**Straight coupler for 50 mm fibre raceway**

**Who needs it and why**
- Installers hang open-topped yellow trough above data-centre cabinets to carry fibre patch cords. They need a coupler that joins two lengths end to end.
- Troughs are sawn on site, often from a ladder. Cords are laid in from above afterwards.

**Must fit (fixed)**
- Trough: 50 mm wide inside, 2 mm walls, 52 mm high, outer lower corners of 5 mm radius.
- The raceway's hand punch cuts a window in each side wall before joining: 4 mm along the run, 18 mm high, starting 14.7 mm from the end, centred 23.2 mm above the underside.

**Installing**
- No tools or loose fasteners at the joint.
- Push-in force: 60 N or less an end.
- Release: 30 N or less from a finger.
- Each trough comes to a positive stop; the trough ends stand 10 mm apart or less.

**Loads**
- Holds a 100 N pull on either trough.
- Brackets stand up to 1 m apart. The joint may fall anywhere between them, with 30 N spread over the span.
- Unloaded, the joint kinks by 2° or less from free play.

**Protecting the cords**
- No sawn or punched edge exposed up to 35 mm above the trough's floor.
- Nothing stands more than 5 mm in from the trough's inner faces.
- The coupler's edges in the cord path have a radius of 0.4 mm or more.

**Size, mass and environment**
- Within 70 mm wide, 65 mm high and 60 mm along the run.
- 40 g or less.
- Indoors, 5 to 45 °C; material rated UL 94 V-0; raceway yellow.

**Business**
- 50,000 a year.
- Factory cost: €0.90 or less, with tooling spread over three years.

**Design reasoning**

**What the joint has to resist**

1. **Pull.** The brief asks for 100 N, or 50 N on each side wall.

2. **Sag.** The worst joint is at mid-span. With 30 N on the span, the moment is 30 × 1000 / 8 = 3,750 N·mm. The coupler must carry this as well as the pull.

**Both sides of the trough wall**

3. **A sleeve inside and outside.** An outer sleeve alone leaves sawn ends and punched windows facing the cords. An inner sleeve alone hides them, but its latches would have to be released from among the cords. I use a U-shaped liner inside the troughs and a shell outside, joined by a web at mid-length that carries on outside the shell as a centre rib. Each trough wall slides into the slot between them.

4. **Length.** The window ends 18.7 mm from the trough's end, so the liner must cover more than that. It is 49 mm long and covers 20.5 mm of each trough. Using the full 60 mm would cut the sag load on the guides, but the steel blade that moulds the slot would be about 28.7 mm deep and 2.4 mm thick, a ratio of 12. At the chosen length it is about 10.

5. **Liner height and wall.** The liner's rim is 39 mm above the trough's floor, which covers the required 35 mm. Its wall is 2.7 mm at mid-length and about 1.8 mm at the ends. A constant 3 mm would add roughly 0.7 × 120 × 49 = 4.1 cm³, or 5 g, and use up nearly all the mass allowance.

**Holding 100 N with a light push**

6. **Barbs, not friction.** A friction grip that holds 100 N also takes about 100 N to push on, over the 60 N limit. Four barbs drop into the punched windows instead. Each catches 0.9 mm of wall over a height of 6 mm, so 50 N bears at 50 / (0.9 × 6) = 9 MPa. The barb's back is hooked by 5° to resist climbing out.

7. **The spring is part of the moulding.** Separate steel springs would mean 200,000 a year to buy and fit, which the cost aim discourages. Each barb sits on a plastic tab rooted at mid-length. Once latched, the tab is unbent, so it has no standing load to creep under.

8. **Tab length.** The barb's back is 17.7 mm from the centre rib. With a rigid root, the strain in the tab's ribs is 3 × 0.9 × 2.4 / 17.7² = 2.1%. The real root is a neck 11 mm long between round-ended slits, which twists and relieves the tab. I estimate about 1.1% along the ribs, to be tested.

9. **The stop helps the spring.** Ties 8 mm long cross the slot, and the troughs butt on them. If the troughs stopped on the web itself, the windows would lie nearer the middle. The lever would shrink to 15 mm and the rigid-root strain would rise to 2.9%. The barb stands 0.3 mm past the window's edge, so it can drop in at the stop.

10. **Tab section.** Two edge ribs, 1.7 mm high, make the tab a channel and raise its second moment of area from about 16 to 46 mm⁴. Ribs that filled the 70 mm width would be 5.7 mm high and double the strain, to 4.4%.

11. **Backing and release.** Pads on the liner stop the trough wall giving way inward under the barb. The slot narrows to 2.07 mm there. The tabs stand 6 mm beyond the cradle, and the corner nearest each barb is bevelled behind for a fingertip.

**Keeping the run straight**

12. **Guides take the moment.** A cradle runs under the troughs, and arms with inward hooks pass over their rims. For each trough, six narrow guide ribs limit the play up and down: those under the liner leave 0.1 mm over the trough's floor, and those under the hooks 0.15 mm over its rims. The sag couple acts over 17.5 mm, between the stop and the tips of the ribs under the liner. Each tip carries 3,750 / 17.5 / 2 = 107 N. These ribs lie near the liner's side walls, where its floor is best supported.

**Making it in one shot**

13. **Material.** I choose yellow V-0 PC-ABS. It is tough enough for a latch worked a few times and needs no paint. Flame-retardant polypropylene would flex more easily, but it is less stiff against the pull and the sag.

14. **Process.** Extrusion cannot form the web, and the tabs would need much machining. At 50,000 a year, injection moulding suits the shape and the cost aim.

What moulding asks of the shape:
- The mould opens along the run and parts at mid-length. Sections are thickest there, with 1° of draft on the liner and 0.5° on the shell.
- The guide ribs have no draft on their bearing faces, so their fit stays constant. They are only 1.8 mm wide.
- The barbs' backs face the middle. Cores from the opposite mould half form them through four ports in the web, so no slides are needed.
- Front and rear barbs are staggered by 10.6 mm in height so that these cores pass each other. Both lie within the same 18 mm window height.
- The narrower slit beside each tab is 1.6 mm wide, which leaves room for a steel blade.
- The gate is underneath, on the centre rib, away from the cords.

**From mould to ceiling**

There are no bought parts and there is no factory assembly. The shop cuts off the gate, checks the cord path for flash, gauges the slots and packs. On site:
1. Fix the brackets, with one near each joint where possible.
2. Saw, deburr and punch the troughs.
3. Push the coupler onto the first trough as far as the stop.
4. Push the second trough in.
5. Check that all four tabs lie flat, then tug both troughs.
6. Lay the cords.

**Check against the brief**

- **Trough fit:** met at nominal size. Play over the pads is only 0.07 mm in all, so real troughs must be measured before the mould is cut.
- **Size:** met; 62 wide, 58 high and 49.5 mm long.
- **Mass:** met by calculation, at 34 g.
- **No tools or loose fasteners:** met.
- **Push-in, 60 N:** to be tested; estimated at about 50 N.
- **Release, 30 N:** to be tested; estimated at 17 to 22 N a tab. Tabs are lifted one at a time.
- **Stop and gap:** met; 8 mm at the stops, and 8 + 2 × 0.3 = 8.6 mm with both troughs drawn back onto their barbs, against 10 mm.
- **Pull, 100 N:** to be tested.
- **Span load:** to be tested. At 30 N I estimate a kink of 2.3° at mid-span, hence the advice on brackets. The cords hang there for years, so creep at 45 °C must be worked out and included in the test.
- **Free play, 2°:** met at nominal size, but not shown with tolerances. Up and down, the worse direction gives 0.1 / 11.75, or 0.5° an end and 1.0° in all. Sideways play is about 1.5° in all, and the two together can reach √(1.0² + 1.5²) = 1.8°. With 0.15 mm under the liner, up and down would also give 1.5°, and the diagonal would narrowly miss at about 2.1°. At 0.1 mm a thick trough floor could bind, and one only 0.05 mm thin, or a gap moulded 0.05 mm too wide, would bring the miss back, so floors must be among the measurements taken, and the gap's tolerance settled with the moulder, before the mould is cut.
- **Covered edges:** met; the sawn ends are covered to 39 mm. Above the liner they remain exposed.
- **Cord path:** met; the bead at mid-length stands furthest in, 3.7 mm above the trough's floor.
- **Edge radii:** met; 0.5 mm at the liner's ends.
- **Open top:** met; 44 mm is clear between the hooks.
- **Environment, V-0 and colour:** colour and 5 to 45 °C are met by the choice of compound, with creep at 45 °C left to the span-load test. V-0 isn't shown until a grade is named; its certificate must cover the moulded thickness.
- **Cost:** not costed. One piece, no slides and no assembly serve it. Quotes for compound, moulding and packing, plus the tool spread over 150,000 pieces, must be added up against €0.90 before release.

Weak spots that stay open:
- An unpunched trough is held by friction only, at an estimated 20 N.
- An unlatched tab shows only by standing about 1.2 mm proud at its tip.
- Nothing stops a tab being bent too far outward. I estimate that 30 N brings a corner close to yield. It needs an outward stop, which isn't in the model yet.
- A 30 N load on a hook with no trough fitted may overstress the corner at its tie, which needs a larger radius or a thicker tie.
- The coupler cannot be removed without moving a trough.

design.py (build123d, millimetres) builds the pieces and their assembly, and ends with product, the parts list, where each made piece names the folder of its shop programs. Its other words: bodies: what moves as one, the first standing still; order: each copy with the way it comes from, and how far; show: about six seconds of the product at work; stands: false if it is held, hung or bolted down; mounted: what a wall, door or bench holds; part_of: the larger machine; limbs: a latch, tab or flap that bends as part of its piece; carries: the load of its use; yearly: how many are made in a year; spec: the ratings, loads, sizes and flows of such a product; tools: tool points with their payload.

FILE: design.py
from math import radians, tan

from build123d import *

# X runs across the trough, Y along it. Sections hold at mid-length, where the mould parts, and thin toward the ends.

# Mating face: the maker's own 50 mm trough, with a latch window 4 x 18 in each wall, 14.7 from its end
# A sawn end is given its windows with the raceway's slot punch; a plain end is only pinched, and has no rated hold.
TROUGH_W, TROUGH_H, TROUGH_WALL = 50, 52, 2  # inside width, height overall and wall
TROUGH_X, TROUGH_Z, TROUGH_R = TROUGH_W / 2 + TROUGH_WALL, 2.9, 5  # its side, underside and outer corner
PLAY, GUIDE_PLAY, FLOOR_PLAY = 0.2, 0.15, 0.1  # on each face of the trough's walls, over its rims and over its floor

WALL = 2
RIB_H, RIB_W = 1.7, 2.8
DRAFT, LINER_DRAFT = 0.5, 1  # shell and liner; their fine texture is left off
CORNER_R, ROOT_R, END_R = 0.8, 0.3, 0.5  # lengthwise edges, rib roots, end faces

# Shell, outside both troughs: a cradle, and a pair of tabs and an arm on each side
SHELL_L, SHELL_WALL = 37.5, 2.1
SHELL_IN = TROUGH_X + PLAY
SHELL_OUT = SHELL_IN + SHELL_WALL
RIB_OUT = SHELL_OUT + RIB_H
CRADLE_X, CRADLE_Z, CRADLE_TOP, CRADLE_R = 29.8, 0.8, 13.8, 6
LIP_Z = 9.5  # the lips centre the trough
MOUTH_Z, MOUTH_ANGLE = 1.7, 25  # lead-in of the cradle's floor
TAB_L, TAB_H, TAB_Z = 49.5, 20.5, 26.1
TAB_BOTTOM, TAB_TOP = TAB_Z - TAB_H / 2, TAB_Z + TAB_H / 2
SLIT = 1.6  # over each tab, wide enough for a blade of steel
NECK_L = 11  # wall left between the front and rear slits, which spreads the load at the tabs' roots
GROOVE_END = 3.2  # between the round ends of the grooves outside them
ARM_Z = TAB_TOP + SLIT
ARM_RIB_Z, ARM_TOP = 39.1, 58
KNEE_L, KNEE_Z = 34.5, 48.5  # above the knee the arm narrows faster
HOOK_L, HOOK_X, HOOK_R = 27.5, 22, 4

# Liner, inside both troughs
LINER_L, LINER_TOP, LINER_WALL = 49, 44.2, 2.7
LINER_R, RIM_R = 4, 1.3
LINER_X, LINER_Z = TROUGH_W / 2 - PLAY, 5.2
SLOT_X = (LINER_X + SHELL_IN) / 2
BEAD_R, BEAD_H, BEAD_TOP = 1.3, 0.7, 40.5

# Centre rib, and the web that carries it on inward to the liner
SPINE_T, SPINE_TOP, SPINE_R, SPINE_TIP_R = 2.6, 44.5, 7.5, 3
WEB_TOP = BEAD_TOP

# Ties across the slot hold the arms and the cradle to the liner; the troughs stop on their ends
TIE_L, ARM_TIE_T, ARM_TIE_Z = 8, 2.8, 39.6

# Guide ribs, their flat faces without draft, on the cradle, under the liner and under the hooks keep the troughs in line and bear the span's moment
GUIDE_X, GUIDE_W, GUIDE_RAMP = 21, 1.8, 2.5
GUIDE_Y, GUIDE_Z = LINER_L / 2 - END_R - GUIDE_RAMP, TROUGH_Z + TROUGH_WALL + FLOOR_PLAY  # tip of those under the liner

# Latches: a barb on each tab, and a pad on the liner that backs the trough's wall
CATCH, UNDERCUT = 0.9, 5  # into the trough's window, and the degrees by which the barb's back hooks
BARB_Y, BARB_LAND, BARB_RAMP, PAD_RAMP = 19, 0.5, 2.3, 1.5
CORE_H, SHUT_OFF = 8, 3  # the core that forms a barb's back, and the degrees on its flanks
PORT_W, PORT_H, PORT_R = 2.6, 9, 0.8  # its port in the web
STAGGER = 5.3  # the front barbs lie below the tabs' middle and the rear ones above it, so that their cores pass
GRIP, GRIP_L, GRIP_ANGLE = 2.5, 7, 12  # bevel behind the tab's corner next to its barb, where a fingertip lifts it
LIFT = 4  # degrees that free a barb with 0.3 to spare, under about 20 N
LATCHES = [Pos(0, 0, TAB_Z) * Rot(turn, 0, 0) * Pos(0, 0, -STAGGER) for turn in (0, 180)]  # front and rear, on the right

# Ratings
PULL_OUT = 100  # newtons that a latched end holds
SPAN, SPAN_LOAD = 1000, 30  # between brackets, and newtons of patch cords on it


def corners(sketch, *points):
    """The vertices of a sketch that lie at these points."""
    return [sketch.vertices().sort_by_distance(point)[0] for point in points]


def trough_shape(half_width, bottom, top, radius):
    """A rectangle with round lower corners."""
    with BuildSketch() as shape:
        with Locations((0, bottom)):
            Rectangle(2 * half_width, top - bottom, align=(Align.CENTER, Align.MIN))
        fillet(shape.vertices().group_by(Axis.Y)[0], radius)
    return shape.sketch


def front_half(section, length, angle=DRAFT):
    """A section drawn forward from mid-length, with draft and a rounded end."""
    with BuildPart() as half:
        extrude(Plane.XZ * section.sketch, length / 2)
        draft(half.faces().sort_by(Axis.Y)[1:-1], Plane.XZ, angle)
        fillet(half.faces().sort_by(Axis.Y)[0].edges(), END_R)
    return half.part


def guides(x, z, length, depth):
    """A rib on each side of a wall of that length: its flat face lies at z, its root depth above that, and it ends in a ramp."""
    end = length / 2 - END_R
    with BuildPart() as ribs:
        with BuildSketch(Plane.YZ.offset(x)):
            Polygon((0, z), (0, z + depth), (-end, z + depth), (GUIDE_RAMP - end, z), align=None)
        extrude(amount=GUIDE_W / 2, both=True)
        draft(ribs.faces().filter_by(Axis.X), Plane.XZ, DRAFT)
        mirror(about=Plane.YZ)
    return ribs.part


def liner():
    with BuildSketch() as section:
        add(trough_shape(LINER_X, LINER_Z, LINER_TOP, LINER_R))
        add(trough_shape(LINER_X - LINER_WALL, LINER_Z + LINER_WALL, LINER_TOP, LINER_R - LINER_WALL), mode=Mode.SUBTRACT)
        fillet(section.vertices().group_by(Axis.Y)[-1], RIM_R)
    return front_half(section, LINER_L, LINER_DRAFT)


def bead():
    sunk = BEAD_R - BEAD_H
    x, z = LINER_X - LINER_WALL + sunk, LINER_Z + LINER_WALL - sunk
    with BuildPart() as ridge:
        with BuildLine(Plane.XZ):
            path = FilletPolyline((-x, BEAD_TOP), (-x, z), (x, z), (x, BEAD_TOP), radius=LINER_R - LINER_WALL + sunk)
        with BuildSketch(Plane(path @ 0, z_dir=path % 0)):
            Circle(BEAD_R)
        sweep()
        fillet(ridge.edges().group_by(Axis.Z)[-1], CORNER_R)
    return ridge.part


def cradle():
    rib_z = CRADLE_TOP - RIB_W
    edges = [(RIB_OUT, rib_z), (RIB_OUT, CRADLE_TOP), (SHELL_IN, CRADLE_TOP), (SHELL_IN, LIP_Z)]
    with BuildSketch() as section:
        add(trough_shape(CRADLE_X, CRADLE_Z, rib_z, CRADLE_R))  # it runs right across underneath
        add(trough_shape(CRADLE_X - WALL, CRADLE_Z + WALL, rib_z, CRADLE_R - WALL), mode=Mode.SUBTRACT)
        Polygon(*edges, (CRADLE_X, LIP_Z - WALL / 2), (CRADLE_X, rib_z), align=None)
        fillet(corners(section, *edges), CORNER_R)
        fillet(corners(section, (CRADLE_X, rib_z)), ROOT_R)
        split(bisect_by=Plane.YZ)
        mirror(about=Plane.YZ)
    with BuildPart() as half:
        add(front_half(section, SHELL_L))
        add(guides(GUIDE_X, TROUGH_Z, SHELL_L, -WALL / 4))
        with BuildSketch(Plane.XZ.offset(SHELL_L / 2)):
            add(trough_shape(SHELL_IN, MOUTH_Z, CRADLE_TOP, TROUGH_R))
        extrude(amount=-GUIDE_RAMP, taper=MOUTH_ANGLE, mode=Mode.SUBTRACT)
    return half.part


def tab():
    with BuildSketch() as section:
        with Locations((SHELL_IN, TAB_Z)):
            Rectangle(SHELL_WALL + RIB_H, TAB_H, align=(Align.MIN, Align.CENTER))
        with Locations((SHELL_OUT, TAB_Z)):
            Rectangle(RIB_H, TAB_H - 2 * RIB_W, align=(Align.MIN, Align.CENTER), mode=Mode.SUBTRACT)
        inner, roots, outer = section.vertices().group_by(Axis.X)
        fillet(inner + outer, CORNER_R)
        fillet(roots, ROOT_R)
    return front_half(section, TAB_L)


def neck(bottom, top, length, outside):
    """What closes a slit or groove at a tab's root, with a round end."""
    gap, middle = top - bottom, (top + bottom) / 2
    with BuildPart() as half:
        with BuildSketch(Plane.XZ):
            with Locations((SHELL_IN, middle)):
                Rectangle(outside - SHELL_IN, gap + RIB_W, align=(Align.MIN, Align.CENTER))
        extrude(amount=(length + gap) / 2)
        draft(half.faces().sort_by(Axis.Y)[1:-1], Plane.XZ, DRAFT)
        with Locations((SHELL_IN, -(length + gap + ROOT_R) / 2, middle)):
            Cylinder((gap + ROOT_R) / 2, RIB_OUT, rotation=(0, 90, 0), mode=Mode.SUBTRACT)
        fillet(half.edges().filter_by(GeomType.ELLIPSE), CORNER_R)
    return half.part


def arm():
    under, rib_top = ARM_TOP - SHELL_WALL, ARM_RIB_Z + RIB_W
    foot = [(SHELL_IN, ARM_Z), (SHELL_OUT, ARM_Z)]
    rib = [(SHELL_OUT, ARM_RIB_Z), (RIB_OUT, ARM_RIB_Z), (RIB_OUT, rib_top), (SHELL_OUT, rib_top)]
    hook = [(SHELL_OUT, ARM_TOP), (HOOK_X, ARM_TOP), (HOOK_X, under), (SHELL_IN, under)]
    taper = [(-KNEE_L / 2, KNEE_Z), (-SHELL_L / 2, rib_top + WALL / 2)]
    with BuildPart() as half:
        with BuildSketch(Plane.XZ) as section:
            Polygon(*foot, *rib, *hook, align=None)
            fillet(corners(section, *foot, *rib[1:3], *hook[1:3]), CORNER_R)
            fillet(corners(section, rib[0], rib[3]), ROOT_R)
            fillet(corners(section, hook[0]), HOOK_R)
            fillet(corners(section, hook[3]), HOOK_R - SHELL_WALL)
        extrude(amount=SHELL_L / 2)
        draft(half.faces().sort_by(Axis.Y)[1:-1], Plane.XZ, DRAFT)
        with BuildSketch(Plane.YZ) as side:
            Polygon((0, ARM_Z), (0, ARM_TOP), (-HOOK_L / 2, ARM_TOP), *taper, (-SHELL_L / 2, ARM_Z), align=None)
            fillet(corners(side, *taper), HOOK_R)
        extrude(amount=RIB_OUT, mode=Mode.INTERSECT)
        flanks = half.faces().filter_by(lambda face: face.normal_at().Y > -0.1)
        fillet(flanks.edges().filter_by(lambda edge: edge.bounding_box().max.Y < -WALL), END_R)
    return half.part


def spine():
    """Centre rib and web: one plate, whose inner edges are buried in the liner and the arms. The barbs' cores pass through its ports."""
    with BuildSketch() as section:
        add(trough_shape(RIB_OUT, 0, SPINE_TOP, SPINE_R))
        fillet(section.vertices().group_by(Axis.Y)[-1], SPINE_TIP_R)
        add(trough_shape(LINER_X - WALL, LINER_Z + WALL, SPINE_TOP, WALL / 2), mode=Mode.SUBTRACT)
        with Locations((0, WEB_TOP)):
            Rectangle(2 * SHELL_IN, SPINE_TOP, align=(Align.CENTER, Align.MIN), mode=Mode.SUBTRACT)
        with Locations((0, TAB_Z)), GridLocations(2 * SLOT_X, 2 * STAGGER, 2, 2):
            RectangleRounded(PORT_W, PORT_H, PORT_R, mode=Mode.SUBTRACT)
    return front_half(section, SPINE_T)


def tie(x, z, width, height):
    with BuildSketch() as section:
        with Locations((x, z)):
            Rectangle(width, height)
    return front_half(section, TIE_L)


def passage(reach):
    """The wedge in which a core reaches along the slot."""
    flank = [(y, CORE_H / 2 + y * tan(radians(SHUT_OFF))) for y in (0, -reach)]
    with BuildPart() as wedge:
        with BuildSketch(Plane.YZ.offset(SLOT_X)):
            Polygon(*flank, *[(y, -z) for y, z in reversed(flank)], align=None)
        extrude(amount=(SHELL_IN - LINER_X + WALL) / 2, both=True)
    return wedge.part


def latch():
    """Barb and pad. The slot widens from them to the web, as draft for the core that forms the barb's back."""
    rise, tip, nose = BARB_Y * tan(radians(DRAFT)), TROUGH_X - CATCH, BARB_Y + BARB_LAND
    heel = BARB_Y + (SHELL_IN - rise - tip) * tan(radians(UNDERCUT))
    with BuildPart() as catch:
        with BuildSketch():
            Polygon((SHELL_OUT, 0), (SHELL_IN, 0), (SHELL_IN - rise, -heel), (tip, -BARB_Y), (tip, -nose), (SHELL_IN + WALL / 8, -nose - BARB_RAMP), align=None)
            Polygon((LINER_X - WALL, 0), (LINER_X - WALL / 4, -nose - PAD_RAMP), (LINER_X + rise, -nose), (LINER_X, 0), align=None)
        extrude(amount=CORE_H, both=True)
        add(passage(TAB_L / 2), mode=Mode.INTERSECT)
    return catch.part


def grip():
    """The room for a fingertip behind a tab's corner."""
    with BuildPart() as bevel:
        with BuildSketch(Plane.XZ.offset(TAB_L / 2)):
            with Locations((SHELL_IN, STAGGER - TAB_H / 2)):
                RegularPolygon(GRIP, 4)
        extrude(amount=-GRIP_L, taper=GRIP_ANGLE)
    return bevel.part


def make_coupler():
    with BuildPart() as sides:
        add([tab(), arm()])
        add([neck(*slit, NECK_L, SHELL_OUT) for slit in ((CRADLE_TOP, TAB_BOTTOM), (TAB_TOP, ARM_Z))])
        add([neck(*groove, GROOVE_END, RIB_OUT) for groove in ((CRADLE_TOP, TAB_BOTTOM), (TAB_TOP, ARM_RIB_Z))])
        add(tie(SLOT_X, ARM_TIE_Z, 2 * WALL, ARM_TIE_T))
        add(tie(GUIDE_X, TROUGH_Z + TROUGH_WALL / 2, WALL, 2 * WALL))
        mirror(about=Plane.XZ)
        with Locations(LATCHES):
            add(grip(), mode=Mode.SUBTRACT)
            add(latch())
        mirror(about=Plane.YZ)
    with BuildPart() as coupler:
        add([liner(), cradle(), spine()])
        add(guides(GUIDE_X, GUIDE_Z, LINER_L, WALL / 2))
        add(guides(TROUGH_X - GUIDE_W / 4, TROUGH_Z + TROUGH_H + GUIDE_PLAY, HOOK_L, WALL / 2))
        mirror(about=Plane.XZ)
        add([sides.part, bead()])
        tab_roots = [(side * SHELL_OUT, end * SPINE_T / 2, TAB_Z) for side in (-1, 1) for end in (-1, 1)]
        fillet([coupler.edges().sort_by_distance(root)[0] for root in tab_roots], ROOT_R)
    return coupler.part


def tab_limb(name, side, end):
    xs = sorted(side * x for x in (TROUGH_X - CATCH - PLAY, RIB_OUT + PLAY))
    ys = sorted(end * y for y in (SPINE_T / 2 + ROOT_R, TAB_L / 2 + PLAY))
    zs = TAB_BOTTOM - PLAY, TAB_TOP + PLAY
    return {"name": name, "of": "Coupler-1", "box": [list(corner) for corner in zip(xs, ys, zs)],
            "at": [side * SHELL_OUT, end * SPINE_T / 2, TAB_Z], "axis": [0, 0, -side * end], "range": [0, LIFT]}


if __name__ == "__main__":
    coupler = make_coupler()
    assembly = Compound(children=[
        Location((0, 0, 0)) * coupler,  # Coupler-1
    ])

product = {
    "name": "Fibre raceway straight coupler, 50 mm",
    "yearly": 50000,
    "pieces": {"Coupler": {"folder": "coupler", "material": "PC-ABS V0", "finish": "#ffb80f plastic"}},
    "bodies": {"frame": ["Coupler-1"]},
    "limbs": [tab_limb("front left tab", -1, -1), tab_limb("front right tab", 1, -1),
              tab_limb("rear left tab", -1, 1), tab_limb("rear right tab", 1, 1)],
    "order": [{"put": ["Coupler-1"]}],
    # An end's tabs are lifted in turn: a light pull draws the trough's wall under the first barb, which then stays out.
    # Both spring back when the trough (sold separately) has left.
    "show": [{"move": move, "seconds": 1} for end in ("front", "rear") for move in
             ({f"{end} left tab": LIFT}, {f"{end} right tab": LIFT}, {f"{end} left tab": 0, f"{end} right tab": 0})],
    "carries": [{"on": ["Coupler-1"], "newtons": SPAN_LOAD}],
    "stands": False,
    "mounted": ["Coupler-1"],  # the two troughs hold it, not a wall
    "part_of": "overhead fibre raceway",
    "spec": {"size": [2 * RIB_OUT, TAB_L, ARM_TOP], "grams": 34,
             # It is part of the fixed run: it comes off the rear trough once the front one has been taken down and the rear left tab is out
             "swap": {"pull": [0, -1, 0], "grip": "Coupler-1", "release": "rear right tab", "tools": False},
             # A pull on the barbs, and the moment at mid-span on the guides
             "loads": [{"on": "Coupler-1", "newtons": PULL_OUT / 2, "way": [0, -1, 0], "at": [side * TROUGH_X, -BARB_Y, TAB_Z - STAGGER]}
                       for side in (-1, 1)] +
                      [{"on": "Coupler-1", "newtons": SPAN_LOAD * SPAN / 8 / (GUIDE_Y - TIE_L / 2) / 2, "way": [0, 0, 1], "at": [side * GUIDE_X, -GUIDE_Y, GUIDE_Z]}
                       for side in (-1, 1)]},
}
